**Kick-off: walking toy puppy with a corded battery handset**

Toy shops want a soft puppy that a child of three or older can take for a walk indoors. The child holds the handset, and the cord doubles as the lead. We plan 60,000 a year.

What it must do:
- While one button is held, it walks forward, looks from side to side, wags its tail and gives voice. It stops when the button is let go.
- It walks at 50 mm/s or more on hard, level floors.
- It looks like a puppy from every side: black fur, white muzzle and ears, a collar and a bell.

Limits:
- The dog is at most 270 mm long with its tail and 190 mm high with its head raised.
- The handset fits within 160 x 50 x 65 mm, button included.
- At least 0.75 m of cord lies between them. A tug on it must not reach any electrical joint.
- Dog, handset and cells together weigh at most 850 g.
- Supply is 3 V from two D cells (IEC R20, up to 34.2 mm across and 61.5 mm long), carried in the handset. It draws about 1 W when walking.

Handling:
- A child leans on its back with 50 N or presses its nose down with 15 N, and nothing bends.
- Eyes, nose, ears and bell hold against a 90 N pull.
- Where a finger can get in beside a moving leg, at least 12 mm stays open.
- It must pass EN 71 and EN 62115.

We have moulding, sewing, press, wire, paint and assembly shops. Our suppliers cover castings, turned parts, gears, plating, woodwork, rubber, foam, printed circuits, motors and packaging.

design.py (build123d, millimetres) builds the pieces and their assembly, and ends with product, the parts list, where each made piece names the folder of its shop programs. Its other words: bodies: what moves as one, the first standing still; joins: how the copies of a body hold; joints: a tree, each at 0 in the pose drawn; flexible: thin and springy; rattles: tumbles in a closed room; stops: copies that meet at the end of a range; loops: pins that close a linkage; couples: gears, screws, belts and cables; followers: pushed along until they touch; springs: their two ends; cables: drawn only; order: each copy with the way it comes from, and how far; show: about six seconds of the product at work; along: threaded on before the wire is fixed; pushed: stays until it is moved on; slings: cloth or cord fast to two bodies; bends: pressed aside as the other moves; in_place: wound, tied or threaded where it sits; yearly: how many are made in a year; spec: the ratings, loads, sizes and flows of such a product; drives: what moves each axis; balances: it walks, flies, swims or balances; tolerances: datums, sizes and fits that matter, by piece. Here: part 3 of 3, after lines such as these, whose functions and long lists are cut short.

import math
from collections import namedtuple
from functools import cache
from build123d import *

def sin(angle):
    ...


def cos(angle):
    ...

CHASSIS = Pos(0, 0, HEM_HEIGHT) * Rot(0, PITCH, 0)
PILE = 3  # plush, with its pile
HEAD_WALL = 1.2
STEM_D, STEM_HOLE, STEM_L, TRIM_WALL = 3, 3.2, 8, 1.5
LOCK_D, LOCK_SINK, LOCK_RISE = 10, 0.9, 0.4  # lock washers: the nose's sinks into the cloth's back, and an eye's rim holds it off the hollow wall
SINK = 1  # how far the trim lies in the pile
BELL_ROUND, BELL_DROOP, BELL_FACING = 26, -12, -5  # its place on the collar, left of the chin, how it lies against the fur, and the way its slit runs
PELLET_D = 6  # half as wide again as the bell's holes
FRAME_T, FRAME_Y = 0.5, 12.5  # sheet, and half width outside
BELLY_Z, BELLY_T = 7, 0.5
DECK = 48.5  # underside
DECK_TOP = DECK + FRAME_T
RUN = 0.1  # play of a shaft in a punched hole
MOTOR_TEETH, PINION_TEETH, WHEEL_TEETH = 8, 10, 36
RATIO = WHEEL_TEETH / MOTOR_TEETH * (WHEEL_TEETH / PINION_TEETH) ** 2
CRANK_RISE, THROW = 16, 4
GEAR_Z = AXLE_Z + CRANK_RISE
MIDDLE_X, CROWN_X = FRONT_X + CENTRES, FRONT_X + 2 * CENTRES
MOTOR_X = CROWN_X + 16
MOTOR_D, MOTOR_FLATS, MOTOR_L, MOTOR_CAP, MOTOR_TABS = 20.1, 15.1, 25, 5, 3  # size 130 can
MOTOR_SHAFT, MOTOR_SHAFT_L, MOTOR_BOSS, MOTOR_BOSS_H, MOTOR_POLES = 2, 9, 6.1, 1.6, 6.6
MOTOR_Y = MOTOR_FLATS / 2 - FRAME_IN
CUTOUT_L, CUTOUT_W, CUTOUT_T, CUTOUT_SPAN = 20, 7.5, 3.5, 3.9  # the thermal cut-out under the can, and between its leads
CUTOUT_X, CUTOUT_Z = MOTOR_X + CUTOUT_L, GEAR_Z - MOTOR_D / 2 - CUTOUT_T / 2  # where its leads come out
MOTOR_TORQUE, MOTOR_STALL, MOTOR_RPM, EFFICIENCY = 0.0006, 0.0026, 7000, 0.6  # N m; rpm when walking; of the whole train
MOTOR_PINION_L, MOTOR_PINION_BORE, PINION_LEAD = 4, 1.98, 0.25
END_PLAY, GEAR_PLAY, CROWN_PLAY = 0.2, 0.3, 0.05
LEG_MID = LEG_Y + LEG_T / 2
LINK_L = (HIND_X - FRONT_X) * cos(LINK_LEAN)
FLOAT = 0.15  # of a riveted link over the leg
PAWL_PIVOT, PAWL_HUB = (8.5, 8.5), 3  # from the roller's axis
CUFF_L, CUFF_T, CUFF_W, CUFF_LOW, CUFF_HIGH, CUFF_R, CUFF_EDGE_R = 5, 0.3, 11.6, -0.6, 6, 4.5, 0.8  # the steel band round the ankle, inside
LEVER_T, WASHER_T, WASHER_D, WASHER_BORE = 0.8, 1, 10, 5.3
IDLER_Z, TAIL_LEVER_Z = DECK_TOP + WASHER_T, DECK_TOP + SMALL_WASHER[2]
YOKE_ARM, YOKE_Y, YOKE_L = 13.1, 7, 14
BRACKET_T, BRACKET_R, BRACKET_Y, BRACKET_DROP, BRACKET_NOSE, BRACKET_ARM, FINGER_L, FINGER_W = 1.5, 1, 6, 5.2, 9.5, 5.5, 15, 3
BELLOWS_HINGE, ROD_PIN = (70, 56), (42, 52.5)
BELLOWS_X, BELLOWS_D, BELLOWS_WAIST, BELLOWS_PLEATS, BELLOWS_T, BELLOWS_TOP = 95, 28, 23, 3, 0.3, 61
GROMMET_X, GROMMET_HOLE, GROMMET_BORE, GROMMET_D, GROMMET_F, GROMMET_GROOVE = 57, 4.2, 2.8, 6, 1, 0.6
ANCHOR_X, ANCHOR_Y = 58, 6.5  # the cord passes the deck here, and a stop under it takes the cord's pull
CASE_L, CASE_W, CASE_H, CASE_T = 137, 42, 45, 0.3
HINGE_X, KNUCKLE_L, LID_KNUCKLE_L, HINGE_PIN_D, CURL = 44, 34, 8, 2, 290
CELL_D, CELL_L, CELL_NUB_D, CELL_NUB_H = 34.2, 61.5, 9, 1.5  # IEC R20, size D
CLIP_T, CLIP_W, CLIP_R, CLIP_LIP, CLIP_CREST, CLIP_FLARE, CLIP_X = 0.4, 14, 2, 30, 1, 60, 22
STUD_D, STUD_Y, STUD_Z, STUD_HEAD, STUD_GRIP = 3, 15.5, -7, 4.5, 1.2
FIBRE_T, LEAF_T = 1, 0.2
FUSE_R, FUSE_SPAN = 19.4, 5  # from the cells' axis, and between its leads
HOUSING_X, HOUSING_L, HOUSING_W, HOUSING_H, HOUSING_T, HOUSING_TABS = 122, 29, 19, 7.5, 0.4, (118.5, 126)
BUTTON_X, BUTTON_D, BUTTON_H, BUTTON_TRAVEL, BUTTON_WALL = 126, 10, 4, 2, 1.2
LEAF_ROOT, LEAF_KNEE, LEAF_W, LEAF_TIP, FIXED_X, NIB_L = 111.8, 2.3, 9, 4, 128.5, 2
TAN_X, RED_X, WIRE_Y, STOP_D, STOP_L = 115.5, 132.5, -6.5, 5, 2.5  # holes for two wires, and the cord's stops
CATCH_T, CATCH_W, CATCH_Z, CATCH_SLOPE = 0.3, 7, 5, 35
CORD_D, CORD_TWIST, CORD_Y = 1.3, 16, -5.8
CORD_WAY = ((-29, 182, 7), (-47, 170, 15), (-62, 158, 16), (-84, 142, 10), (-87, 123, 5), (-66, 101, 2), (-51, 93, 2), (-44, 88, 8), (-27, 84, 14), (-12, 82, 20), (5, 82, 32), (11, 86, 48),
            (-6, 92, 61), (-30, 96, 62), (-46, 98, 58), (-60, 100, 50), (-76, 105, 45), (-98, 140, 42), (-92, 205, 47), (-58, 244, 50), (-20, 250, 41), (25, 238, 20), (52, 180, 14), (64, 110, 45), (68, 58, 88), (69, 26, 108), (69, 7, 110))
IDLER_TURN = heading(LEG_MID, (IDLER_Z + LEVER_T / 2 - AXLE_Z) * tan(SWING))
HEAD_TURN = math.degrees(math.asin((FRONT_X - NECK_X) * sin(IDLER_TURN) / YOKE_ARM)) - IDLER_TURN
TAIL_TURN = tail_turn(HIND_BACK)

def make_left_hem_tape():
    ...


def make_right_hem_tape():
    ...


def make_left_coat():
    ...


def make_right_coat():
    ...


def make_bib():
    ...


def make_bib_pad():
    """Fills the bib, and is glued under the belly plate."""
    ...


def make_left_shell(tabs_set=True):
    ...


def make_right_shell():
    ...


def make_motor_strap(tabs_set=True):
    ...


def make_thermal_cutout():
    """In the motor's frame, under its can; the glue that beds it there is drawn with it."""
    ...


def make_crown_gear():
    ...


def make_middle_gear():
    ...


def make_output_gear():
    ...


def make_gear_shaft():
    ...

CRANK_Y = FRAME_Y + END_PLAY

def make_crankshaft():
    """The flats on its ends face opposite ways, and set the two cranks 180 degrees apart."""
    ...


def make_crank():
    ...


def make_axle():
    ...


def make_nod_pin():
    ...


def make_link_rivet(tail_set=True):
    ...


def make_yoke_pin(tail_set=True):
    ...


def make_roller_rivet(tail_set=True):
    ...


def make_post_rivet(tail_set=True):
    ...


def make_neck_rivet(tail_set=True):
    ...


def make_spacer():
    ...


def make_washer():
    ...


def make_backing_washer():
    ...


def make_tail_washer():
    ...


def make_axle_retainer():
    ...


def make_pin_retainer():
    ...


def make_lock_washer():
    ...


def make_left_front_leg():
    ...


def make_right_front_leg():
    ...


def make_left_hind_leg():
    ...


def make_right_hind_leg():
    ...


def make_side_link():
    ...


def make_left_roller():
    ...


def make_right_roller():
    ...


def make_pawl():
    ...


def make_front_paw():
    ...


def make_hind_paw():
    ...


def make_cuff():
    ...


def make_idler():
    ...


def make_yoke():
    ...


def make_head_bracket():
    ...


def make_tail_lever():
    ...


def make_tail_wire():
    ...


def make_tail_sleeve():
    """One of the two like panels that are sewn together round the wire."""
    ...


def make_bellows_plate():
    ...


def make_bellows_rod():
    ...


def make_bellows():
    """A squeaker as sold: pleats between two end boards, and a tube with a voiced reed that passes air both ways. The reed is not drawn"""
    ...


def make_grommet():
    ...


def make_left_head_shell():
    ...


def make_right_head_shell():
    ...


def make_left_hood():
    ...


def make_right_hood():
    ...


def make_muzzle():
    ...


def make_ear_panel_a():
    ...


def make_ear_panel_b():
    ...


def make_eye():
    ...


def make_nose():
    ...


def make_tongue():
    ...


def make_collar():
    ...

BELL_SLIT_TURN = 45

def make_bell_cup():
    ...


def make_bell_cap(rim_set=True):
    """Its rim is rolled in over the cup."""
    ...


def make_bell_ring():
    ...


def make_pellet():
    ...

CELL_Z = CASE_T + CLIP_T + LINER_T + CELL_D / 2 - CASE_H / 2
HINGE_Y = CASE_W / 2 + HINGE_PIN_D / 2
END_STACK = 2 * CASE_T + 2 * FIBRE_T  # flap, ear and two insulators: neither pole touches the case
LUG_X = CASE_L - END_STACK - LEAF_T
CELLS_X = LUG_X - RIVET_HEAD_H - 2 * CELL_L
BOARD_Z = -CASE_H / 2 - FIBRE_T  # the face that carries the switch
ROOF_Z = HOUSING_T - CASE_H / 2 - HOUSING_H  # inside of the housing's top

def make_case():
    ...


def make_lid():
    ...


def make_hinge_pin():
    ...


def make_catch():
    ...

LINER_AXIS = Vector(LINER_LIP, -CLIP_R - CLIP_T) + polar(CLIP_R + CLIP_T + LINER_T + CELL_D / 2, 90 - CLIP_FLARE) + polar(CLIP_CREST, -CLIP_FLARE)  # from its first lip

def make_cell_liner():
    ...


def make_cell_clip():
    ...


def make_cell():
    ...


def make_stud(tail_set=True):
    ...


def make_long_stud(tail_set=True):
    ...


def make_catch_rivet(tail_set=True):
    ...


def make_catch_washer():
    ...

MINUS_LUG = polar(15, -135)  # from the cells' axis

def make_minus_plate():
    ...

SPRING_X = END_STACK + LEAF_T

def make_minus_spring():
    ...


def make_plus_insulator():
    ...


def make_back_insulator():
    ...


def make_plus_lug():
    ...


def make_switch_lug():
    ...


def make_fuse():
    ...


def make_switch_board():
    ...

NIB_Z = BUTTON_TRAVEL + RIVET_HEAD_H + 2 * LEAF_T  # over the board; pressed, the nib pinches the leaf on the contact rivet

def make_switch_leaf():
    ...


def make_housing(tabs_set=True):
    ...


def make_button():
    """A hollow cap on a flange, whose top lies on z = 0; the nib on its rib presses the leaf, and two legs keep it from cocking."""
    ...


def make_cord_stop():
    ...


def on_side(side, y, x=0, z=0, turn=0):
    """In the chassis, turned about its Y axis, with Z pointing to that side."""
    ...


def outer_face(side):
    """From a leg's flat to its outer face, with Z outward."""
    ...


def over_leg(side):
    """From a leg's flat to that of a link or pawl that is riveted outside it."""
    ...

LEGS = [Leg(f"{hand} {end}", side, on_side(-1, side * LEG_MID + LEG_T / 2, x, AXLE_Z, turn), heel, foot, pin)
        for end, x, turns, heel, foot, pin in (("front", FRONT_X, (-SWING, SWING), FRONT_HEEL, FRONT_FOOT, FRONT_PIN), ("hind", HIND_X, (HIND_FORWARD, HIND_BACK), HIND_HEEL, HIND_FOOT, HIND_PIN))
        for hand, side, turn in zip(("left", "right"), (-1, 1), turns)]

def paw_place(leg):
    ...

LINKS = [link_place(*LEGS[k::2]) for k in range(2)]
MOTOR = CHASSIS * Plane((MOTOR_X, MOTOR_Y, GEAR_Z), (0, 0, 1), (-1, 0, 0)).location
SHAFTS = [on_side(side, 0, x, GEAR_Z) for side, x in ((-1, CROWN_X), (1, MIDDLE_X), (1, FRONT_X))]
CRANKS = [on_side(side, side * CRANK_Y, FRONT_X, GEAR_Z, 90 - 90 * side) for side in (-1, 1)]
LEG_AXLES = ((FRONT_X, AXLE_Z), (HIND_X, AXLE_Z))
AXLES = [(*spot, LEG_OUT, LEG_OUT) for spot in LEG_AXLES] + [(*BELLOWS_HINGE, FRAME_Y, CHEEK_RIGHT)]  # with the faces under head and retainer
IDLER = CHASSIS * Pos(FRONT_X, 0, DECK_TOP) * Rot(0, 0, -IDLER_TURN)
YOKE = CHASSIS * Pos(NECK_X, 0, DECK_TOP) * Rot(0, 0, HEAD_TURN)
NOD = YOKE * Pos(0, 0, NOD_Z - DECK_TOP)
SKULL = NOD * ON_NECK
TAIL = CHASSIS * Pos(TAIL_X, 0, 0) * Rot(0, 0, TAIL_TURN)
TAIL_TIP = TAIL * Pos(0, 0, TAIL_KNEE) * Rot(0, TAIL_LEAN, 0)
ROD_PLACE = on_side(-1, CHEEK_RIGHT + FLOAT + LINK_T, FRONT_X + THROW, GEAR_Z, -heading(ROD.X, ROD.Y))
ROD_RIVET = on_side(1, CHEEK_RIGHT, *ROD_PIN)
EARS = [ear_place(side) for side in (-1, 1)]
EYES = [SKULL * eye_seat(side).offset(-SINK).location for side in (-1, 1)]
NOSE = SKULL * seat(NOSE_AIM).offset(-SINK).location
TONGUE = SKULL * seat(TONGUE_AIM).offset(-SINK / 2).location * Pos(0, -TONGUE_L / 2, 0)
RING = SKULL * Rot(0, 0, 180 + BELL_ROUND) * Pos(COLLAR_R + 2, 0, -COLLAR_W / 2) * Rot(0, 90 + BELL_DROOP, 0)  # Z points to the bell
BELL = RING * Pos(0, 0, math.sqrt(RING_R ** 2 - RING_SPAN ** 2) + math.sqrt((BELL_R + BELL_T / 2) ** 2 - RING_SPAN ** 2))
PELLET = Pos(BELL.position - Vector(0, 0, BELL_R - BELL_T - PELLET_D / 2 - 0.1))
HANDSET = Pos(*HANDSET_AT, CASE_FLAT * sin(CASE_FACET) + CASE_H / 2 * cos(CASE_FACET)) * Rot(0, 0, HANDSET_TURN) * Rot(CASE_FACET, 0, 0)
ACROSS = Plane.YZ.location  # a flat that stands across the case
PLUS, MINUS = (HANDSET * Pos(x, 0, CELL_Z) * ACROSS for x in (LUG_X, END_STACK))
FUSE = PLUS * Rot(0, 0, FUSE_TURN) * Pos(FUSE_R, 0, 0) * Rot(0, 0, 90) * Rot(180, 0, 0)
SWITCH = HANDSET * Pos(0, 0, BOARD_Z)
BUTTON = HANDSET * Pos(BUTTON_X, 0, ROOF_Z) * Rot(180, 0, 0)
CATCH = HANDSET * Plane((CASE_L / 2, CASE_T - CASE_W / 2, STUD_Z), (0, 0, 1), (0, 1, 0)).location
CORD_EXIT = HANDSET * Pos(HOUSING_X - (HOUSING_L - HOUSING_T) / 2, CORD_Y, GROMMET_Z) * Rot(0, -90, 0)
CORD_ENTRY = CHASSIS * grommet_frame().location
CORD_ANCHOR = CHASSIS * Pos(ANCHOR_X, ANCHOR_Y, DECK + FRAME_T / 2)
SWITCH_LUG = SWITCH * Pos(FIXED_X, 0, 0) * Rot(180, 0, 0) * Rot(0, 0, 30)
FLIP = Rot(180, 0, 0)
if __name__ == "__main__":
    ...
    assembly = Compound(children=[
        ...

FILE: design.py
        MOTOR * make_thermal_cutout(),  # Thermal cutout-1
        on_side(-1, MOTOR_Y + MOTOR_FLATS / 2 + FRAME_T, MOTOR_X + MOTOR_L / 2, GEAR_Z) * make_motor_strap(),  # Motor strap-1
        *[place * make_gear_shaft() for place in SHAFTS[:2]],  # Gear shaft
        SHAFTS[0] * make_crown_gear(),  # Crown gear-1
        SHAFTS[1] * make_middle_gear(),  # Middle gear-1
        SHAFTS[2] * make_output_gear(),  # Output gear-1
        SHAFTS[2] * make_crankshaft(),  # Crankshaft-1
        *[place * make_crank() for place in CRANKS],  # Crank
        *[on_side(-1, -left - RUN, x, z) * make_axle() for x, z, left, _ in AXLES],  # Axle
        *[on_side(1, right + RUN, x, z) * make_axle_retainer() for x, z, _, right in AXLES],  # Axle retainer
        *[on_side(side, side * FRAME_Y, x, z) * make_spacer() for side in (-1, 1) for x, z in LEG_AXLES],  # Spacer
        LEGS[0].place * make_left_front_leg(),  # Left front leg-1
        LEGS[1].place * make_right_front_leg(),  # Right front leg-1
        LEGS[2].place * make_left_hind_leg(),  # Left hind leg-1
        LEGS[3].place * make_right_hind_leg(),  # Right hind leg-1
        *[place * make_side_link() for place in LINKS],  # Side link
        *[leg.place * Pos(leg.pin) * outer_face(leg.side) * make_link_rivet() for leg in LEGS],  # Link rivet
        *[leg.place * leg.heel * Pos(*PAWL_PIVOT) * outer_face(leg.side) * make_link_rivet() for leg in LEGS],  # Pawl rivet
        *[leg.place * leg.heel * Pos(*PAWL_PIVOT) * over_leg(leg.side) * make_pawl() for leg in LEGS],  # Pawl
        *[leg.place * leg.heel * outer_face(leg.side) * make_roller_rivet() for leg in LEGS],  # Roller rivet
        *[leg.place * leg.heel * outer_face(-1) * Pos(0, 0, FLOAT) * make_left_roller() for leg in LEGS[::2]],  # Left roller
        *[leg.place * leg.heel * outer_face(1) * Pos(0, 0, FLOAT) * make_right_roller() for leg in LEGS[1::2]],  # Right roller
        *[paw_place(leg) * make_front_paw() for leg in LEGS[:2]],  # Front paw
        *[paw_place(leg) * make_hind_paw() for leg in LEGS[2:]],  # Hind paw
        *[paw_place(leg) * Pos(-CUFF_L / 2, CUFF_HIGH + CUFF_T, 0) * Rot(90, 0, 0) * make_cuff() for leg in LEGS],  # Cuff
        IDLER * Pos(0, 0, WASHER_T) * make_idler(),  # Idler-1
        YOKE * make_yoke(),  # Yoke-1
        YOKE * Pos(YOKE_ARM, 0, LEVER_T) * make_yoke_pin(),  # Yoke pin-1
        *[place * make_washer() for place in (IDLER, YOKE * Pos(0, 0, LEVER_T))],  # Washer
        IDLER * make_post_rivet(),  # Post rivet-1
        YOKE * make_neck_rivet(),  # Neck rivet-1
        YOKE * Pos(0, 0, -FRAME_T) * FLIP * make_backing_washer(),  # Backing washer-1
        NOD * Pos(0, 0, -BRACKET_DROP) * make_head_bracket(),  # Head bracket-1
        NOD * Pos(0, -YOKE_Y - RUN, 0) * Rot(90, 0, 0) * make_nod_pin(),  # Nod pin-1
        NOD * Pos(0, YOKE_Y + RUN, 0) * Rot(-90, 0, 0) * make_pin_retainer(),  # Pin retainer-1
        TAIL * Pos(0, 0, BELLY_Z - END_PLAY) * FLIP * make_axle_retainer(),  # Axle retainer-4
        TAIL * Pos(0, 0, DECK_TOP) * make_tail_washer(),  # Tail washer-1
        TAIL * make_tail_wire(),  # Tail wire-1
        TAIL * Pos(0, 0, TAIL_LEVER_Z) * make_tail_lever(),  # Tail lever-1
        *[TAIL_TIP * Rot(0, 0, turn) * make_tail_sleeve() for turn in (0, 180)],  # Tail sleeve
        CHASSIS * Pos(BELLOWS_X, 0, DECK_TOP) * make_bellows(),  # Bellows-1
        CHASSIS * Pos(0, 0, BELLOWS_TOP) * make_bellows_plate(),  # Bellows plate-1
        ROD_PLACE * make_bellows_rod(),  # Bellows rod-1
        ROD_RIVET * make_link_rivet(),  # Rod rivet-1
        CHASSIS * make_left_shell(),  # Left shell-1
        CHASSIS * make_right_shell(),  # Right shell-1
        CHASSIS * make_left_hem_tape(),  # Left hem tape-1
        CHASSIS * make_right_hem_tape(),  # Right hem tape-1
        CHASSIS * make_left_coat(),  # Left coat-1
        CHASSIS * make_right_coat(),  # Right coat-1
        CHASSIS * make_bib(),  # Bib-1
        CHASSIS * make_bib_pad(),  # Bib pad-1
        *[place * make_grommet() for place in (CORD_ENTRY, CORD_EXIT, CORD_ANCHOR)],  # Grommet
        *[place * Pos(0, 0, -GROMMET_GROOVE / 2 - GROMMET_F) * FLIP * make_cord_stop() for place in (CORD_EXIT, CORD_ANCHOR)],  # Cord stop
        SKULL * make_left_head_shell(),  # Left head shell-1
        SKULL * make_right_head_shell(),  # Right head shell-1
        SKULL * make_left_hood(),  # Left hood-1
        SKULL * make_right_hood(),  # Right hood-1
        SKULL * make_muzzle(),  # Muzzle-1
        *[place * make_ear_panel_a() for place in EARS],  # Ear panel A
        *[place * make_ear_panel_b() for place in EARS],  # Ear panel B
        *[place * make_eye() for place in EYES],  # Eye
        NOSE * make_nose(),  # Nose-1
        *[place * Pos(0, 0, SINK - PILE - wall) * FLIP * make_lock_washer() for place, wall in zip((*EYES, NOSE), (HEAD_WALL + LOCK_RISE, HEAD_WALL + LOCK_RISE, -LOCK_SINK))],  # Lock washer
        TONGUE * make_tongue(),  # Tongue-1
        SKULL * make_collar(),  # Collar-1
        RING * Rot(90, 0, 0) * make_bell_ring(),  # Bell ring-1
        BELL * FLIP * make_bell_cap(),  # Bell cap-1
        BELL * Rot(0, 0, BELL_FACING - BELL_SLIT_TURN) * make_bell_cup(),  # Bell cup-1
        PELLET * make_pellet(),  # Pellet-1
        HANDSET * Pos(0, 0, -CASE_H / 2) * make_case(),  # Case-1
        HANDSET * Pos(0, 0, CASE_H / 2) * FLIP * make_lid(),  # Lid-1
        HANDSET * Pos(HINGE_X, HINGE_Y, 0) * ACROSS * make_hinge_pin(),  # Hinge pin-1
        CATCH * make_catch(),  # Catch-1
        CATCH * Pos(0, 0, CATCH_T) * make_catch_washer(),  # Catch washer-1
        *[HANDSET * Pos(CELLS_X + CELL_L + side * CLIP_X, 0, CASE_T - CASE_H / 2) * make_cell_clip() for side in (-1, 1)],  # Cell clip
        HANDSET * Pos(CELLS_X + CELL_L, 0, CELL_Z) * Rot(CLIP_FLARE - CLIP_LIP - 90, 0, 0) * Pos(0, -LINER_AXIS.X, -LINER_AXIS.Y) * make_cell_liner(),  # Cell liner-1
        *[HANDSET * Pos(CELLS_X + k * CELL_L, 0, CELL_Z) * ACROSS * make_cell() for k in range(2)],  # Cell
        MINUS * make_minus_plate(),  # Minus plate-1

        MINUS * Pos(0, 0, LEAF_T) * make_minus_spring(),  # Minus spring-1
        HANDSET * Pos(LUG_X + LEAF_T, 0, 0) * ACROSS * make_plus_insulator(),  # Plus insulator-1
        HANDSET * Pos(END_STACK - FIBRE_T, 0, 0) * ACROSS * make_plus_insulator(),  # Minus insulator-1
        *[HANDSET * Pos(x, 0, 0) * ACROSS * make_back_insulator() for x in (LUG_X + LEAF_T + FIBRE_T, 2 * CASE_T)],  # Back insulator
        PLUS * make_plus_lug(),  # Plus lug-1
        FUSE * make_fuse(),  # Fuse-1
        SWITCH * make_switch_board(),  # Switch board-1
        SWITCH * Pos(LEAF_ROOT, 0, 0) * FLIP * make_switch_leaf(),  # Switch leaf-1
        SWITCH_LUG * make_switch_lug(),  # Switch lug-1
        HANDSET * Pos(HOUSING_X, 0, ROOF_Z - HOUSING_T) * make_housing(),  # Housing-1
        BUTTON * make_button(),  # Button-1
        *[HANDSET * Pos(0, side * STUD_Y, STUD_Z) * ACROSS * FLIP * make_long_stud() for side in (-1, 1)],  # Stud
        *[HANDSET * Pos(CASE_L, side * STUD_Y, STUD_Z) * ACROSS * make_long_stud() for side in (-1, 1)],  # Long stud
        *[place * FLIP * make_stud() for place in (PLUS, SWITCH * Pos(LEAF_ROOT, 0, -LEAF_T), SWITCH * Pos(FIXED_X, 0, -LEAF_T), MINUS * Pos(0, 0, LEAF_T) * FLIP)],  # Contact rivet
        CATCH * Pos(0, 0, -CASE_T) * FLIP * make_catch_rivet(),  # Catch rivet-1
    ])


# ================================================================ product
def at(place, *point):
    return [round(v, 3) for v in (place * Pos(*point or (0, 0, 0))).position]


def way(place, *direction):
    return [round(v, 5) for v in (place * Pos(Vector(direction or (0, 0, 1)).normalized())).position - place.position]


def made(name, material, finish, folder=None, **more):
    return {name: {"folder": folder or name.lower().replace(" ", "_"), "material": material, "finish": finish, **more}}


def copies(name, *numbers):
    return [f"{name}-{k}" for k in numbers]


def hinge(name, on, place, **more):
    return {"name": name, "type": "hinge", "on": on, "moves": name, "at": at(place), "axis": more.pop("axis", way(place)), **more}


def put(names, source, travel=30):
    return {"put": [names] if isinstance(names, str) else names, "from": source, "travel": travel}


def first(name):
    return {"put": [name]}


def cord_core(phase):
    """One core of the twisted cord, from grommet to grommet."""
    ends = [(CORD_EXIT * Pos(0, 0, 4)).position, (CORD_ENTRY * Pos(0, 0, PILE + 2)).position]
    line = Edge.make_spline([ends[0], *CORD_WAY, ends[1]], [Vector(way(CORD_EXIT)), -Vector(way(CORD_ENTRY))], scale=False)
    count = 4 * round(line.length / CORD_TWIST)
    across, spots = Vector(way(CORD_EXIT, 1, 0, 0)), []
    for k in range(count + 1):
        point, ahead = line @ (k / count), line % (k / count)
        across = (across - ahead * across.dot(ahead)).normalized()
        out = across * cos(90 * k + phase) + ahead.cross(across) * sin(90 * k + phase)
        spots.append(["frame", at(Pos(point + out * (CORD_D / 2))), way(Pos(0, 0, 0), *(ahead + ahead.cross(out) * (math.pi * CORD_D / CORD_TWIST)))])
    return spots


def run(place, *spots):
    """A stretch of wire in a frame: each spot is a point and the way that the wire goes there."""
    return [["frame", at(place, *point), way(place, *direction)] for point, direction in spots]


def through_stop(side):
    return run(CORD_EXIT, *[((side * CORD_D / 2, 0, z), (0, 0, 1)) for z in (-GROMMET_F - STOP_L, -GROMMET_F)])


def motor_lead(side):
    """From the grommet in the back, down through the deck's grommet and the stop under it, over the crown shaft and past the motor: the orange core to its terminal, the tan one round to the thermal cut-out."""
    apart, down = side * CORD_D / 2, (0, 0, -1)
    if side > 0:
        ends = [((MOTOR_X + MOTOR_L - 3, 7.5, GEAR_Z + 7.5), (1, 0, 0)), ((MOTOR_X + MOTOR_L + MOTOR_TABS / 2, MOTOR_Y + 0.5, GEAR_Z + MOTOR_POLES + CORD_D / 2), (0, -1, 0))]
    else:
        ends = [((CUTOUT_X + 3.5, 2, CUTOUT_Z), (0, -1, 0)), ((CUTOUT_X, MOTOR_Y + CUTOUT_SPAN / 2, CUTOUT_Z), (-1, 0, 0))]
    return run(CHASSIS, ((GROMMET_X, apart, 68), down), *(((ANCHOR_X, ANCHOR_Y + apart, z), down) for z in (DECK_TOP + 3, DECK - GROMMET_F - STOP_L)),
               ((CROWN_X - 2, ANCHOR_Y + apart, GEAR_Z + 3), (1, 0, 0)), ((MOTOR_X + 5, 7.5, GEAR_Z + 3 * side), (1, 0, 0)), *ends)


STEEL, TINPLATE, WIRE, BRONZE = "steel DC01", "steel DC01", "cold-heading steel C10C", "phosphor bronze"
BLACK_PLUSH, WHITE_PLUSH, GREEN = "#121218 fabric", "#f0ecd8 fabric", "#1c2e30 paint"
Y, LEFT, UP, DOWN = [0, 1, 0], [0, -1, 0], way(CHASSIS), way(CHASSIS, 0, 0, -1)
ALONG, BACK, OPEN, UNDER = (way(HANDSET, *d) for d in ((1, 0, 0), (-1, 0, 0), (0, 0, 1), (0, 0, -1)))
LEG_COPIES = [f"{leg.name.capitalize()} leg-1" for leg in LEGS]
PAWS = copies("Front paw", 1, 2) + copies("Hind paw", 1, 2)
ROLLERS = [f"{hand} roller-{k}" for k in (1, 2) for hand in ("Left", "Right")]
STEP = WHEEL_TEETH / PINION_TEETH


def leg_steps(k):
    out = [0, LEGS[k].side, 0]
    heel = {"group": f"heel {k + 1}", "steps": [first(ROLLERS[k]), put(f"Roller rivet-{k + 1}", out)]}
    return [{"put": [f"Pawl-{k + 1}"], "path": [[0, 4 * LEGS[k].side, 0], [10, 0, 30]]}, put(f"Pawl rivet-{k + 1}", out), heel, {"put": [f"@heel {k + 1}"], "path": [[0, 2 * LEGS[k].side, 0], [-10, 0, -20]]}]


def side_steps(k):
    out = [0, LEGS[k].side, 0]
    return [{"put": LEG_COPIES[k::2]}, put(f"Side link-{k + 1}", out), put(copies("Link rivet", k + 1, k + 3), out), *leg_steps(k), *leg_steps(k + 2)]


product = {
    "name": "A corded battery toy dog",
    "yearly": 60000,
    "balances": True,
    "pieces": {
        **made("Left frame", STEEL, "zinc steel", set=True), **made("Right frame", STEEL, "zinc steel", set=True),
        **made("Belly plate", STEEL, "blackened steel", set=True), **made("Motor strap", STEEL, "zinc steel", set=True),
        "Motor": {"bought": "small brushed DC motor 130, 3 V, 9000 rpm", "finish": "zinc steel", "material": "steel", "grams": 16.6},
        "Motor shaft": {"bought": "small brushed DC motor 130, 3 V, 9000 rpm", "finish": "steel", "material": "steel", "grams": 0.3},
        "Capacitor": {"bought": "ceramic disc capacitor 100 nF 50 V", "finish": "orange plastic", "material": "ceramic", "grams": 0.2},
        "Thermal cutout": {"bought": "bimetal thermal cut-out, self-resetting, opens at 70 C, nylon case 20 x 7.5 x 3.5, both leads at one end", "finish": "black plastic", "material": "PA6", "grams": 1.5},
        **made("Motor pinion", "brass C360", "brass"), **made("Gear shaft", "brass C260", "brass"), **made("Crankshaft", "brass C260", "brass"),
        **made("Crown gear", "acetal (POM)", "white plastic"), **made("Middle gear", "PA6", "white plastic"),
        **made("Output gear", "acetal (POM)", "white plastic"), **made("Crank", "zinc", "zinc"),
        **made("Axle", WIRE, "steel"), **made("Nod pin", WIRE, "steel"),
        "Axle retainer": {"bought": "push-on retainer for a 3 mm shaft, spring steel", "finish": "blackened steel", "material": "spring steel", "grams": 0.06},
        "Pin retainer": {"bought": "push-on retainer for a 2 mm shaft, spring steel", "finish": "blackened steel", "material": "spring steel", "grams": 0.04},
        "Lock washer": {"bought": "push-on lock washer for toy eyes, 3 mm stem, 10 outside, spring steel", "finish": "steel", "material": "spring steel", "grams": 0.12},
        "Spacer": {"bought": "round spacer M3 x 4, bore 3.2, outside 6, nylon", "finish": "white plastic", "material": "PA6", "grams": 0.09},
        "Washer": {"bought": "ISO7089 M5"}, "Tail washer": {"bought": "ISO7089 M3"},
        "Backing washer": {"bought": "large or penny washer M4, 16 x 1.2, zinc steel", "finish": "zinc steel", "material": "steel", "grams": 1.8},
        **{k: v for leg in LEGS for k, v in made(f"{leg.name.capitalize()} leg", STEEL, "blackened steel").items()},
        **made("Side link", STEEL, "steel"), **made("Pawl", STEEL, "steel"), **made("Left roller", "PVC", "dark grey plastic"), **made("Right roller", "PVC", "dark grey plastic"),
        **{k: v for name in ("Link rivet", "Pawl rivet", "Rod rivet") for k, v in made(name, WIRE, "steel", "link_rivet", set=True).items()},
        **made("Yoke pin", WIRE, "steel", set=True), **made("Roller rivet", WIRE, "steel", set=True), **made("Post rivet", WIRE, "steel", set=True), **made("Neck rivet", WIRE, "steel", set=True),
        **made("Front paw", "rubber", "#c9c096 rubber"), **made("Hind paw", "rubber", "#c9c096 rubber"), **made("Cuff", STEEL, "blackened steel"),
        **made("Idler", STEEL, "steel"), **made("Yoke", STEEL, "steel"), **made("Head bracket", STEEL, "steel"),
        **made("Tail wire", "mild steel S235", "zinc steel"), **made("Tail lever", STEEL, "zinc steel"), **made("Tail sleeve", "fabric", BLACK_PLUSH),
        **made("Bellows plate", STEEL, "steel"), **made("Bellows rod", STEEL, "steel"),
        # the plate strokes it 7 mm, twice a second: 3.6 cm3, and 23 cm3 a second at the most
        "Bellows": {"bought": "toy bellows squeaker 28 mm, rubbered cloth on card ends, with a voiced two-way reed", "finish": "#d8c8a0 fabric", "material": "fabric", "grams": 1.5},
        **made("Left shell", TINPLATE, "steel", set=True), **made("Right shell", TINPLATE, "steel"),
        **{f"{hand} hem tape": {"bought": "self-adhesive felt tape 5 x 1, black, cut to length", "finish": "black fabric", "material": "felt", "grams": 0.3} for hand in ("Left", "Right")},
        **made("Left coat", "fabric", BLACK_PLUSH), **made("Right coat", "fabric", BLACK_PLUSH), **made("Bib", "fabric", BLACK_PLUSH), **made("Bib pad", "foam", "black foam"),
        "Grommet": {"bought": "rubber grommet, bore 2.8, for a 4.2 mm hole", "finish": "black rubber", "material": "rubber", "grams": 0.06},
        "Cord stop": {"bought": "crimp stop sleeve for a 2.6 mm cord, aluminium, 5 x 2.5", "finish": "aluminium", "material": "aluminium", "grams": 0.1},
        **made("Left head shell", "HIPS", "black plastic"), **made("Right head shell", "HIPS", "black plastic"),
        **made("Left hood", "fabric", BLACK_PLUSH), **made("Right hood", "fabric", BLACK_PLUSH), **made("Muzzle", "fabric", WHITE_PLUSH),
        **{k: v for name in ("Ear panel A", "Ear panel B") for k, v in made(name, "fabric", WHITE_PLUSH).items()},
        **made("Eye", "acrylic", "#3a1414 plastic"), **made("Nose", "ABS", "#1c202a plastic"), **made("Tongue", "felt", "#c8102e fabric"),
        **made("Collar", "leather", "#4a2c22 leather"), **made("Bell cap", STEEL, "nickel", set=True), **made("Bell cup", STEEL, "nickel"),
        "Bell ring": {"bought": "split ring 8, inside 6.4, wire 0.8 x 0.6", "finish": "nickel", "material": "spring steel, nickel plated", "grams": 0.15, "flexible": True},
        "Pellet": {"bought": f"BALL {PELLET_D}", "rattles": True},
        **made("Case", TINPLATE, GREEN), **made("Lid", TINPLATE, GREEN), **made("Housing", TINPLATE, GREEN, set=True), **made("Hinge pin", WIRE, "steel"),
        **made("Catch", BRONZE, "bronze", flexible=True), "Catch washer": {"bought": "ISO7089 M3"}, **made("Cell clip", "stainless spring steel 301", "steel", flexible=True),
        "Cell": {"bought": "D cell, IEC LR20, alkaline, 1.5 V", "finish": "blue paint", "material": "steel", "grams": 140},
        **made("Minus plate", "brass C260", "brass"), **made("Minus spring", "spring steel", "nickel"), **made("Switch leaf", BRONZE, "bronze", flexible=True),
        **made("Plus lug", "brass C260", "brass"), **made("Switch lug", "brass C260", "brass"),
        **{k: v for name in ("Plus insulator", "Back insulator", "Switch board") for k, v in made(name, "card", "#5a2018 card").items()},
        **made("Minus insulator", "card", "#5a2018 card", "plus_insulator"), **made("Cell liner", "card", "#5a2018 card", flexible=True),
        "Fuse": {"bought": "resettable PTC fuse, radial, 0.4 A hold, 0.8 A trip, 60 V", "finish": "yellow plastic", "material": "epoxy", "grams": 0.3},
        **made("Button", "ABS", "#e01830 plastic"),
        **made("Contact rivet", "copper", "copper", "stud", set=True), **made("Catch rivet", "copper", "copper", set=True),
        **{k: v for name in ("Stud", "Long stud") for k, v in made(name, "copper", "copper", "long_stud", set=True).items()},
    },
    "bodies": {
        "frame": ["Left frame-1"],  # with the handset, which is free on its cord, and the axles, spacers and thrust washers, which float
        "rotor": ["Motor shaft-1", "Motor pinion-1"],
        "crown shaft": ["Gear shaft-1", "Crown gear-1"],
        "middle shaft": ["Gear shaft-2", "Middle gear-1"],
        "crank": ["Crankshaft-1", "Output gear-1", *copies("Crank", 1, 2)],
        **{f"{leg.name} leg": [LEG_COPIES[k], PAWS[k], f"Cuff-{k + 1}", f"Link rivet-{k + 1}", f"Pawl rivet-{k + 1}", f"Roller rivet-{k + 1}"] for k, leg in enumerate(LEGS)},
        **{f"{leg.name} roller": [ROLLERS[k]] for k, leg in enumerate(LEGS)},
        **{f"{leg.name} pawl": [f"Pawl-{k + 1}"] for k, leg in enumerate(LEGS)},
        "left link": ["Side link-1"],
        "right link": ["Side link-2"],
        "idler": ["Idler-1"],
        "head turn": ["Yoke-1", "Yoke pin-1", "Washer-2", "Nod pin-1", "Pin retainer-1"],
        # the ears flop, and the bell swings on its ring
        "head nod": [f"{name}-1" for name in ("Head bracket", "Left head shell", "Right head shell", "Left hood", "Right hood", "Muzzle", "Nose", "Tongue", "Collar", "Bell ring", "Bell cap", "Bell cup", "Pellet")]
        + [f"{name}-{k}" for name in ("Eye", "Ear panel A", "Ear panel B") for k in (1, 2)] + copies("Lock washer", 1, 2, 3),
        "tail": ["Tail wire-1", "Tail lever-1", *copies("Tail sleeve", 1, 2), "Axle retainer-4"],
        "bellows plate": ["Bellows plate-1", "Rod rivet-1"],
        "bellows rod": ["Bellows rod-1"],
        "button": ["Button-1"],
        "lid": ["Lid-1"],
    },
    "joins": [
        ["Left frame-1", "Right frame-1", "stake"], ["Left frame-1", "Belly plate-1", "stake"], ["Right frame-1", "Belly plate-1", "stake"], ["Motor strap-1", "Left frame-1", "stake"],
        ["Motor pinion-1", "Motor shaft-1", "press"], ["Capacitor-1", "Motor-1", "solder"], ["Thermal cutout-1", "Motor-1", "glue"],
        ["Crown gear-1", "Gear shaft-1", "press"], ["Middle gear-1", "Gear shaft-2", "press"],
        *[[name, "Crankshaft-1", "press"] for name in ("Output gear-1", "Crank-1", "Crank-2")],
        *[[f"Axle retainer-{k}", f"Axle-{k}", "press"] for k in (1, 2, 3)],
        *[[f"{name} rivet-{k + 1}", leg, "stake"] for k, leg in enumerate(LEG_COPIES) for name in ("Link", "Pawl", "Roller")],
        *[[paw, leg, "glue"] for paw, leg in zip(PAWS, LEG_COPIES)], *[[f"Cuff-{k + 1}", paw, "crimp"] for k, paw in enumerate(PAWS)],
        ["Post rivet-1", "Left frame-1", "stake"], ["Neck rivet-1", "Backing washer-1", "stake"], ["Yoke pin-1", "Yoke-1", "stake"], ["Pin retainer-1", "Nod pin-1", "press"],
        ["Tail lever-1", "Tail wire-1", "weld"], ["Axle retainer-4", "Tail wire-1", "press"], *[[name, "Tail wire-1", "glue"] for name in copies("Tail sleeve", 1, 2)], ["Tail sleeve-1", "Tail sleeve-2", "sew"],
        ["Bellows-1", "Left frame-1", "glue"], ["Bellows-1", "Bellows plate-1", "glue"], ["Rod rivet-1", "Bellows plate-1", "stake"],
        ["Left frame-1", "Right shell-1", "stake"], ["Belly plate-1", "Left shell-1", "stake"], ["Belly plate-1", "Right shell-1", "stake"], ["Left shell-1", "Right shell-1", "stake"],
        ["Left coat-1", "Left shell-1", "glue"], ["Right coat-1", "Right shell-1", "glue"], ["Left coat-1", "Right coat-1", "sew"], ["Bib-1", "Left coat-1", "sew"], ["Bib-1", "Right coat-1", "sew"],
        ["Left hem tape-1", "Left shell-1", "glue"], ["Right hem tape-1", "Right shell-1", "glue"], ["Bib pad-1", "Belly plate-1", "glue"], ["Bib-1", "Bib pad-1", "glue"],
        ["Left head shell-1", "Right head shell-1", "glue"],
        *[join for hand in ("Left", "Right") for join in ([f"{hand} hood-1", f"{hand} head shell-1", "glue"], ["Muzzle-1", f"{hand} head shell-1", "glue"], ["Muzzle-1", f"{hand} hood-1", "sew"], ["Collar-1", f"{hand} hood-1", "sew"])],
        ["Ear panel A-1", "Ear panel B-1", "sew"], ["Ear panel A-2", "Ear panel B-2", "sew"], ["Ear panel A-1", "Left hood-1", "sew"], ["Ear panel B-2", "Right hood-1", "sew"],
        ["Left hood-1", "Right hood-1", "sew"], ["Eye-1", "Left head shell-1", "glue"], ["Eye-2", "Right head shell-1", "glue"], ["Nose-1", "Muzzle-1", "glue"], ["Nose-1", "Left head shell-1", "glue"], ["Nose-1", "Right head shell-1", "glue"],
        *[[f"Lock washer-{k + 1}", name, "press"] for k, name in enumerate(("Eye-1", "Eye-2", "Nose-1"))], ["Tongue-1", "Muzzle-1", "sew"],
        ["Bell cap-1", "Bell cup-1", "crimp"], ["Bell ring-1", "Bell cap-1", "linked"], ["Bell ring-1", "Collar-1", "linked"],
        ["Hinge pin-1", "Case-1", "crimp"], ["Cell clip-1", "Case-1", "weld"], ["Cell clip-2", "Case-1", "weld"], ["Housing-1", "Case-1", "stake"], ["Catch rivet-1", "Catch washer-1", "stake"],
        ["Cell liner-1", "Cell clip-1", "glue"], ["Cell liner-1", "Cell clip-2", "glue"], ["Contact rivet-4", "Minus insulator-1", "stake"], ["Contact rivet-4", "Minus plate-1", "stake"],
        ["Stud-1", "Minus insulator-1", "stake"], ["Stud-2", "Minus insulator-1", "stake"], ["Minus spring-1", "Minus plate-1", "solder"], ["Long stud-1", "Plus insulator-1", "stake"], ["Long stud-2", "Plus insulator-1", "stake"],
        ["Contact rivet-1", "Plus insulator-1", "stake"], ["Contact rivet-2", "Switch board-1", "stake"], ["Contact rivet-3", "Switch board-1", "stake"], ["Fuse-1", "Plus lug-1", "solder"],
        ["Contact rivet-1", "Plus lug-1", "stake"], ["Contact rivet-2", "Switch leaf-1", "stake"], ["Contact rivet-3", "Switch lug-1", "stake"],
    ],
    "joints": [
        hinge("crank", "frame", SHAFTS[2]), hinge("middle shaft", "frame", SHAFTS[1]), hinge("crown shaft", "frame", SHAFTS[0], axis=Y), hinge("rotor", "frame", MOTOR),
        *[hinge(f"{leg.name} leg", "frame", leg.place, axis=Y) for leg in LEGS],
        *[hinge(f"{hand} link", f"{hand} front leg", place, axis=Y) for hand, place in zip(("left", "right"), LINKS)],
        *[hinge(f"{leg.name} roller", f"{leg.name} leg", leg.place * leg.heel, axis=LEFT) for leg in LEGS],
        *[hinge(f"{leg.name} pawl", f"{leg.name} leg", leg.place * leg.heel * Pos(*PAWL_PIVOT), axis=Y, range=[0, 17]) for leg in LEGS],
        hinge("idler", "frame", IDLER, range=[-1, 2 * IDLER_TURN + 1]),
        hinge("head turn", "frame", YOKE, range=[-2 * HEAD_TURN - 1, 1]),
        hinge("head nod", "head turn", NOD, axis=way(NOD, 0, 1, 0), range=[0, 10]),
        hinge("tail", "frame", TAIL, range=[-2 * TAIL_TURN - 4, 1]),
        hinge("bellows plate", "frame", on_side(1, 0, *BELLOWS_HINGE)),
        hinge("bellows rod", "bellows plate", ROD_RIVET),
        {"name": "button", "type": "slide", "on": "frame", "moves": "button", "at": at(BUTTON), "axis": OPEN, "range": [0, BUTTON_TRAVEL]},
        hinge("lid", "frame", HANDSET * Pos(HINGE_X, HINGE_Y, 0), axis=BACK, range=[0, 180], holds_by=["Catch-1", "Lid-1"]),
    ],
    "stops": [{"joint": "button", "at": 0, "between": ["Button-1", "Housing-1"]}, {"joint": "button", "at": BUTTON_TRAVEL, "between": ["Button-1", "Contact rivet-3"]},  # with the leaf pinched between them
              {"joint": "lid", "at": 0, "between": ["Lid-1", "Case-1"]}],
    "couples": [
        {"follows": "middle shaft", "drive": "crank", "ratio": -STEP, "between": ["Middle gear-1", "Output gear-1"]},
        {"follows": "crown shaft", "drive": "middle shaft", "ratio": -STEP, "between": ["Crown gear-1", "Middle gear-1"]},
        {"follows": "rotor", "drive": "crown shaft", "ratio": -WHEEL_TEETH / MOTOR_TEETH, "between": ["Motor pinion-1", "Crown gear-1"]},
    ],
    "loops": [
        *[{"between": [f"{leg.name} leg", "crank"], "type": "slot", "at": at(crank, THROW, 0, LEG_MID - CRANK_Y), "axis": Y, "along": way(leg.place, 0, 1, 0)} for leg, crank in zip(LEGS, CRANKS)],
        *[{"between": [f"{hand} link", f"{hand} hind leg"], "at": at(place, LINK_L, 0, 0), "axis": Y} for hand, place in zip(("left", "right"), LINKS)],
        {"between": ["bellows rod", "crank"], "at": at(ROD_PLACE), "axis": Y},
    ],
    "followers": [
        {"joint": "idler", "between": ["Idler-1", "Left front leg-1"], "pushed": True},
        {"joint": "head turn", "between": ["Yoke pin-1", "Idler-1"], "pushed": True},
        {"joint": "tail", "between": ["Tail lever-1", "Right hind leg-1"], "pushed": True},
        {"joint": "head nod", "between": ["Head bracket-1", "Left frame-1"], "toward": -1},
        *[{"joint": f"{leg.name} pawl", "between": [f"Pawl-{k + 1}", ROLLERS[k]], "toward": -1} for k, leg in enumerate(LEGS)],
    ],
    "slings": [["Bellows-1", "frame", "bellows plate"]],
    "bends": [["Switch leaf-1", "Button-1"], ["Catch-1", "Lid-1"]],
    "springs": [{"copy": "Switch leaf-1", "from": ["frame", at(SWITCH, LEAF_ROOT, 0, 0)], "to": ["button", at(SWITCH, FIXED_X, 0, -NIB_Z)]},
                {"copy": "Minus spring-1", "from": ["frame", at(HANDSET, SPRING_X, 0, CELL_Z)], "to": ["frame", at(HANDSET, CELLS_X, 0, CELL_Z)]}],
    "drives": [{"joint": "crank", "by": ["Motor-1", "Motor shaft-1"], "rated": round(MOTOR_TORQUE * RATIO * EFFICIENCY, 3), "peak": round(MOTOR_STALL * RATIO * EFFICIENCY, 3), "speed": round(6 * MOTOR_RPM / RATIO)}],
    # One rail: 3 V from the two D cells, 0.3 A when walking and 0.8 A stalled. It runs from the plus rivet through the fuse, the link wire and the
    # leaf switch into the orange core, through the motor and its thermal cut-out, and back by the tan core to the minus plate and its spring. The capacitor lies across the motor.
    # The button is the only control: letting it go opens the leaf and stops the toy. The cores are 0.25 mm2. The steel case is joined to neither pole.
    "cables": [
        {"d": CORD_D, "finish": "#c8602a plastic", "through": run(HANDSET, ((LEAF_ROOT + 2, -3.6, BOARD_Z - LEAF_T), (-0.3, -0.3, -1))) + through_stop(1) + cord_core(0) + motor_lead(1)},
        {"d": CORD_D, "finish": "#b8874a plastic", "through": run(MINUS, ((MINUS_LUG.X, MINUS_LUG.Y, LEAF_T), (-0.5, -0.5, 1))) + run(HANDSET, ((14, -14, -18.5), (1, 0, 0)), ((102, -13, -19.5), (1, 0.2, 0)), ((TAN_X - 3.5, WIRE_Y - 2, -21), (1, 0.5, 0)), ((TAN_X, WIRE_Y, -23), (0.2, 0.1, -1)))
         + through_stop(-1) + cord_core(180) + motor_lead(-1)},
        {"d": CORD_D, "finish": "red plastic", "through": run(FUSE, ((FUSE_SPAN / 2, 0, 0.25), (1, 0, 0))) + run(HANDSET, ((RED_X, WIRE_Y - 0.5, -22), (0, 0.3, -1))) + run(SWITCH_LUG, ((4.5, 0, LEAF_T), (-0.5, -0.8, -0.3)))},
        # from the thermal cut-out up to the motor's lower terminal
        {"d": CORD_D, "finish": "black plastic", "through": run(CHASSIS, ((CUTOUT_X, MOTOR_Y - CUTOUT_SPAN / 2, CUTOUT_Z), (1, 0, 0)), ((MOTOR_X + MOTOR_L + 0.2, MOTOR_Y - 0.5, CUTOUT_Z + 0.2), (1, 0, 1)),
                                                                ((MOTOR_X + MOTOR_L + MOTOR_TABS / 2, MOTOR_Y, GEAR_Z - MOTOR_POLES - 0.2), (0, 0, 1)))},
    ],
    "order": [  # the leads are laid, soldered and gripped before the shells and the housing go on
        first("Left frame-1"),
        # the neck's rivets are set on the bare frame, where the anvil has room under the deck
        {"group": "neck levers", "steps": [first("Yoke-1"), put("Idler-1", UP), put("Yoke pin-1", UP)]},
        put("Washer-1", UP), put("@neck levers", UP), put("Washer-2", UP), put("Backing washer-1", DOWN, 10), put(["Post rivet-1", "Neck rivet-1"], UP),
        {"group": "crown", "steps": [first("Gear shaft-1"), put("Crown gear-1", LEFT)]}, put("@crown", Y, 40),
        {"group": "motor", "steps": [{"put": ["Motor-1", "Motor shaft-1"]}, put("Motor pinion-1", way(MOTOR)), put("Thermal cutout-1", DOWN)]},
        put("@motor", Y), put("Motor strap-1", Y), put("Capacitor-1", Y),
        {"group": "middle", "steps": [first("Gear shaft-2"), put("Middle gear-1", Y)]}, put("@middle", Y, 40),
        {"group": "output", "steps": [first("Crankshaft-1"), put("Output gear-1", Y)]}, put("@output", Y, 40),
        put("Grommet-3", UP), put("Cord stop-2", Y),
        put("Right frame-1", Y), put("Crank-1", LEFT), put("Crank-2", Y), put("Belly plate-1", DOWN),
        {"group": "tail", "steps": [first("Tail wire-1"), put("Tail lever-1", DOWN, 60)]}, put("Tail washer-1", UP), put("@tail", UP, 70), put("Axle retainer-4", DOWN),
        # the left legs and their spacers go in on the axles, which then carry the right ones; the press stops each retainer 0.1 short of its leg
        {"group": "left legs", "steps": [*side_steps(0), put(copies("Axle", 1, 2), LEFT, 50), put(copies("Spacer", 1, 2), Y, 50)]}, put("@left legs", LEFT, 60),
        put(copies("Spacer", 3, 4), Y), {"group": "right legs", "steps": side_steps(1)}, put("@right legs", Y, 60), put(copies("Axle retainer", 1, 2), Y),
        {"group": "voice", "steps": [first("Bellows plate-1"), put("Bellows rod-1", Y), put("Rod rivet-1", Y), put("Bellows-1", DOWN)]},
        {"put": ["@voice"], "path": [[0, 2.5, 0], [30 * v for v in UP]]}, put("Axle-3", LEFT, 50), put("Axle retainer-3", Y),
        put("Head bracket-1", UP), put("Nod pin-1", way(NOD, 0, -1, 0)), put("Pin retainer-1", way(NOD, 0, 1, 0)),
        *[{"group": f"{hand.lower()} half", "steps": [first(f"{hand} shell-1"), put(f"{hand} hem tape-1", inward, 70)]} for hand, inward in (("Right", LEFT), ("Left", Y))],
        put("@right half", Y, 70), put("Grommet-1", LEFT), put("@left half", LEFT, 70), put("Right coat-1", Y, 70), put("Left coat-1", LEFT, 70), put("Bib pad-1", DOWN), put("Bib-1", DOWN),
        put("Tail sleeve-1", way(TAIL_TIP, 0, 1, 0)), put("Tail sleeve-2", way(TAIL_TIP, 0, -1, 0)),
        *[step for k, (paw, leg) in enumerate(zip(PAWS, LEGS), 1) for step in ({"group": f"paw {k}", "steps": [first(paw), put(f"Cuff-{k}", way(paw_place(leg), 1, 0, 0))]}, put(f"@paw {k}", way(paw_place(leg), -1, 0, 0), 12))],
        # each eye is locked in its half of the head while that is open, and the nose in the muzzle's cloth
        *[step for k, hand, side in ((2, "Right", 1), (1, "Left", -1)) for step in (
            {"group": f"head {k}", "steps": [first(f"{hand} head shell-1"), put(f"{hand} hood-1", way(SKULL, 0, side, 0), 60), put(f"Eye-{k}", way(EYES[k - 1])), put(f"Lock washer-{k}", way(EYES[k - 1], 0, 0, -1), 8)]},
            put(f"@head {k}", way(SKULL, 0, side, 0), 60))],
        {"group": "muzzle", "steps": [first("Muzzle-1"), put("Nose-1", way(NOSE)), put("Lock washer-3", way(NOSE, 0, 0, -1)), put("Tongue-1", way(TONGUE))]},
        {"put": ["@muzzle"], "path": [[STEM_L * v for v in way(NOSE)], [60 * v for v in way(SKULL, -1, 0, 0)]]},
        *[step for k, side, ear in zip((1, 2), (-1, 1), EARS) for step in ({"group": f"ear {k}", "steps": [first(f"Ear panel B-{k}"), put(f"Ear panel A-{k}", way(ear, 0, 1, 0))]}, put(f"@ear {k}", way(ear, 0, side, 0)))],
        {"put": ["Collar-1"], "in_place": "tied"},
        {"group": "bell", "steps": [first("Bell cap-1"), put("Pellet-1", way(BELL)), put("Bell cup-1", way(BELL))]}, put("@bell", way(BELL)), {"put": ["Bell ring-1"], "in_place": "opened"},
        {"group": "handset", "steps": [
            first("Case-1"), put(copies("Cell clip", 1, 2), OPEN), put("Cell liner-1", OPEN), put(copies("Back insulator", 1, 2), OPEN),
            {"group": "minus end", "steps": [first("Minus insulator-1"), put("Minus plate-1", ALONG), put("Contact rivet-4", ALONG), put("Minus spring-1", ALONG)]},
            {"put": ["@minus end"], "path": [[2 * v for v in ALONG], [30 * v for v in OPEN]]}, put(copies("Stud", 1, 2), BACK),
            {"group": "plus end", "steps": [first("Plus insulator-1"), put("Plus lug-1", BACK), put("Contact rivet-1", BACK), put("Fuse-1", BACK)]},
            {"put": ["@plus end"], "path": [[2 * v for v in BACK], [30 * v for v in OPEN]]}, put(copies("Long stud", 1, 2), ALONG),
            put("Catch-1", OPEN), put("Catch washer-1", way(CATCH), 10), put("Catch rivet-1", way(CATCH, 0, 0, -1)),
            {"group": "switch", "steps": [first("Switch board-1"), put(["Switch leaf-1", "Switch lug-1"], UNDER), put("Contact rivet-2", UNDER), {"put": ["Contact rivet-3"], "from": UNDER, "travel": 10}]}, put("@switch", UNDER),
            {"group": "housing", "steps": [first("Housing-1"), put("Grommet-2", BACK), put("Cord stop-1", OPEN), put("Button-1", OPEN)]}, put("@housing", UNDER),
            put("Cell-1", OPEN, 40), put("Cell-2", OPEN, 40), put("Lid-1", OPEN), put("Hinge pin-1", BACK, 80)]},
        put("@handset", [0, 1, 0], 100),
    ],
    "show": [
        {"move": {"button": BUTTON_TRAVEL}, "seconds": 0.4},
        {"move": {"crank": 3600, **{f"{leg.name} roller": 3600 for leg in LEGS}}, "seconds": 5.2, "steady": True},
        {"move": {"button": 0}, "seconds": 0.4},
    ],
    "tolerances": {"Motor pinion": {"features": [{"at": [0, 0, MOTOR_PINION_L / 2], "size": [-0.005, 0.005]}]}},  # 0.015 to 0.025 tight on the motor's shaft
    "spec": {"grams": 675, "volts": 3, "watts": 1},
}
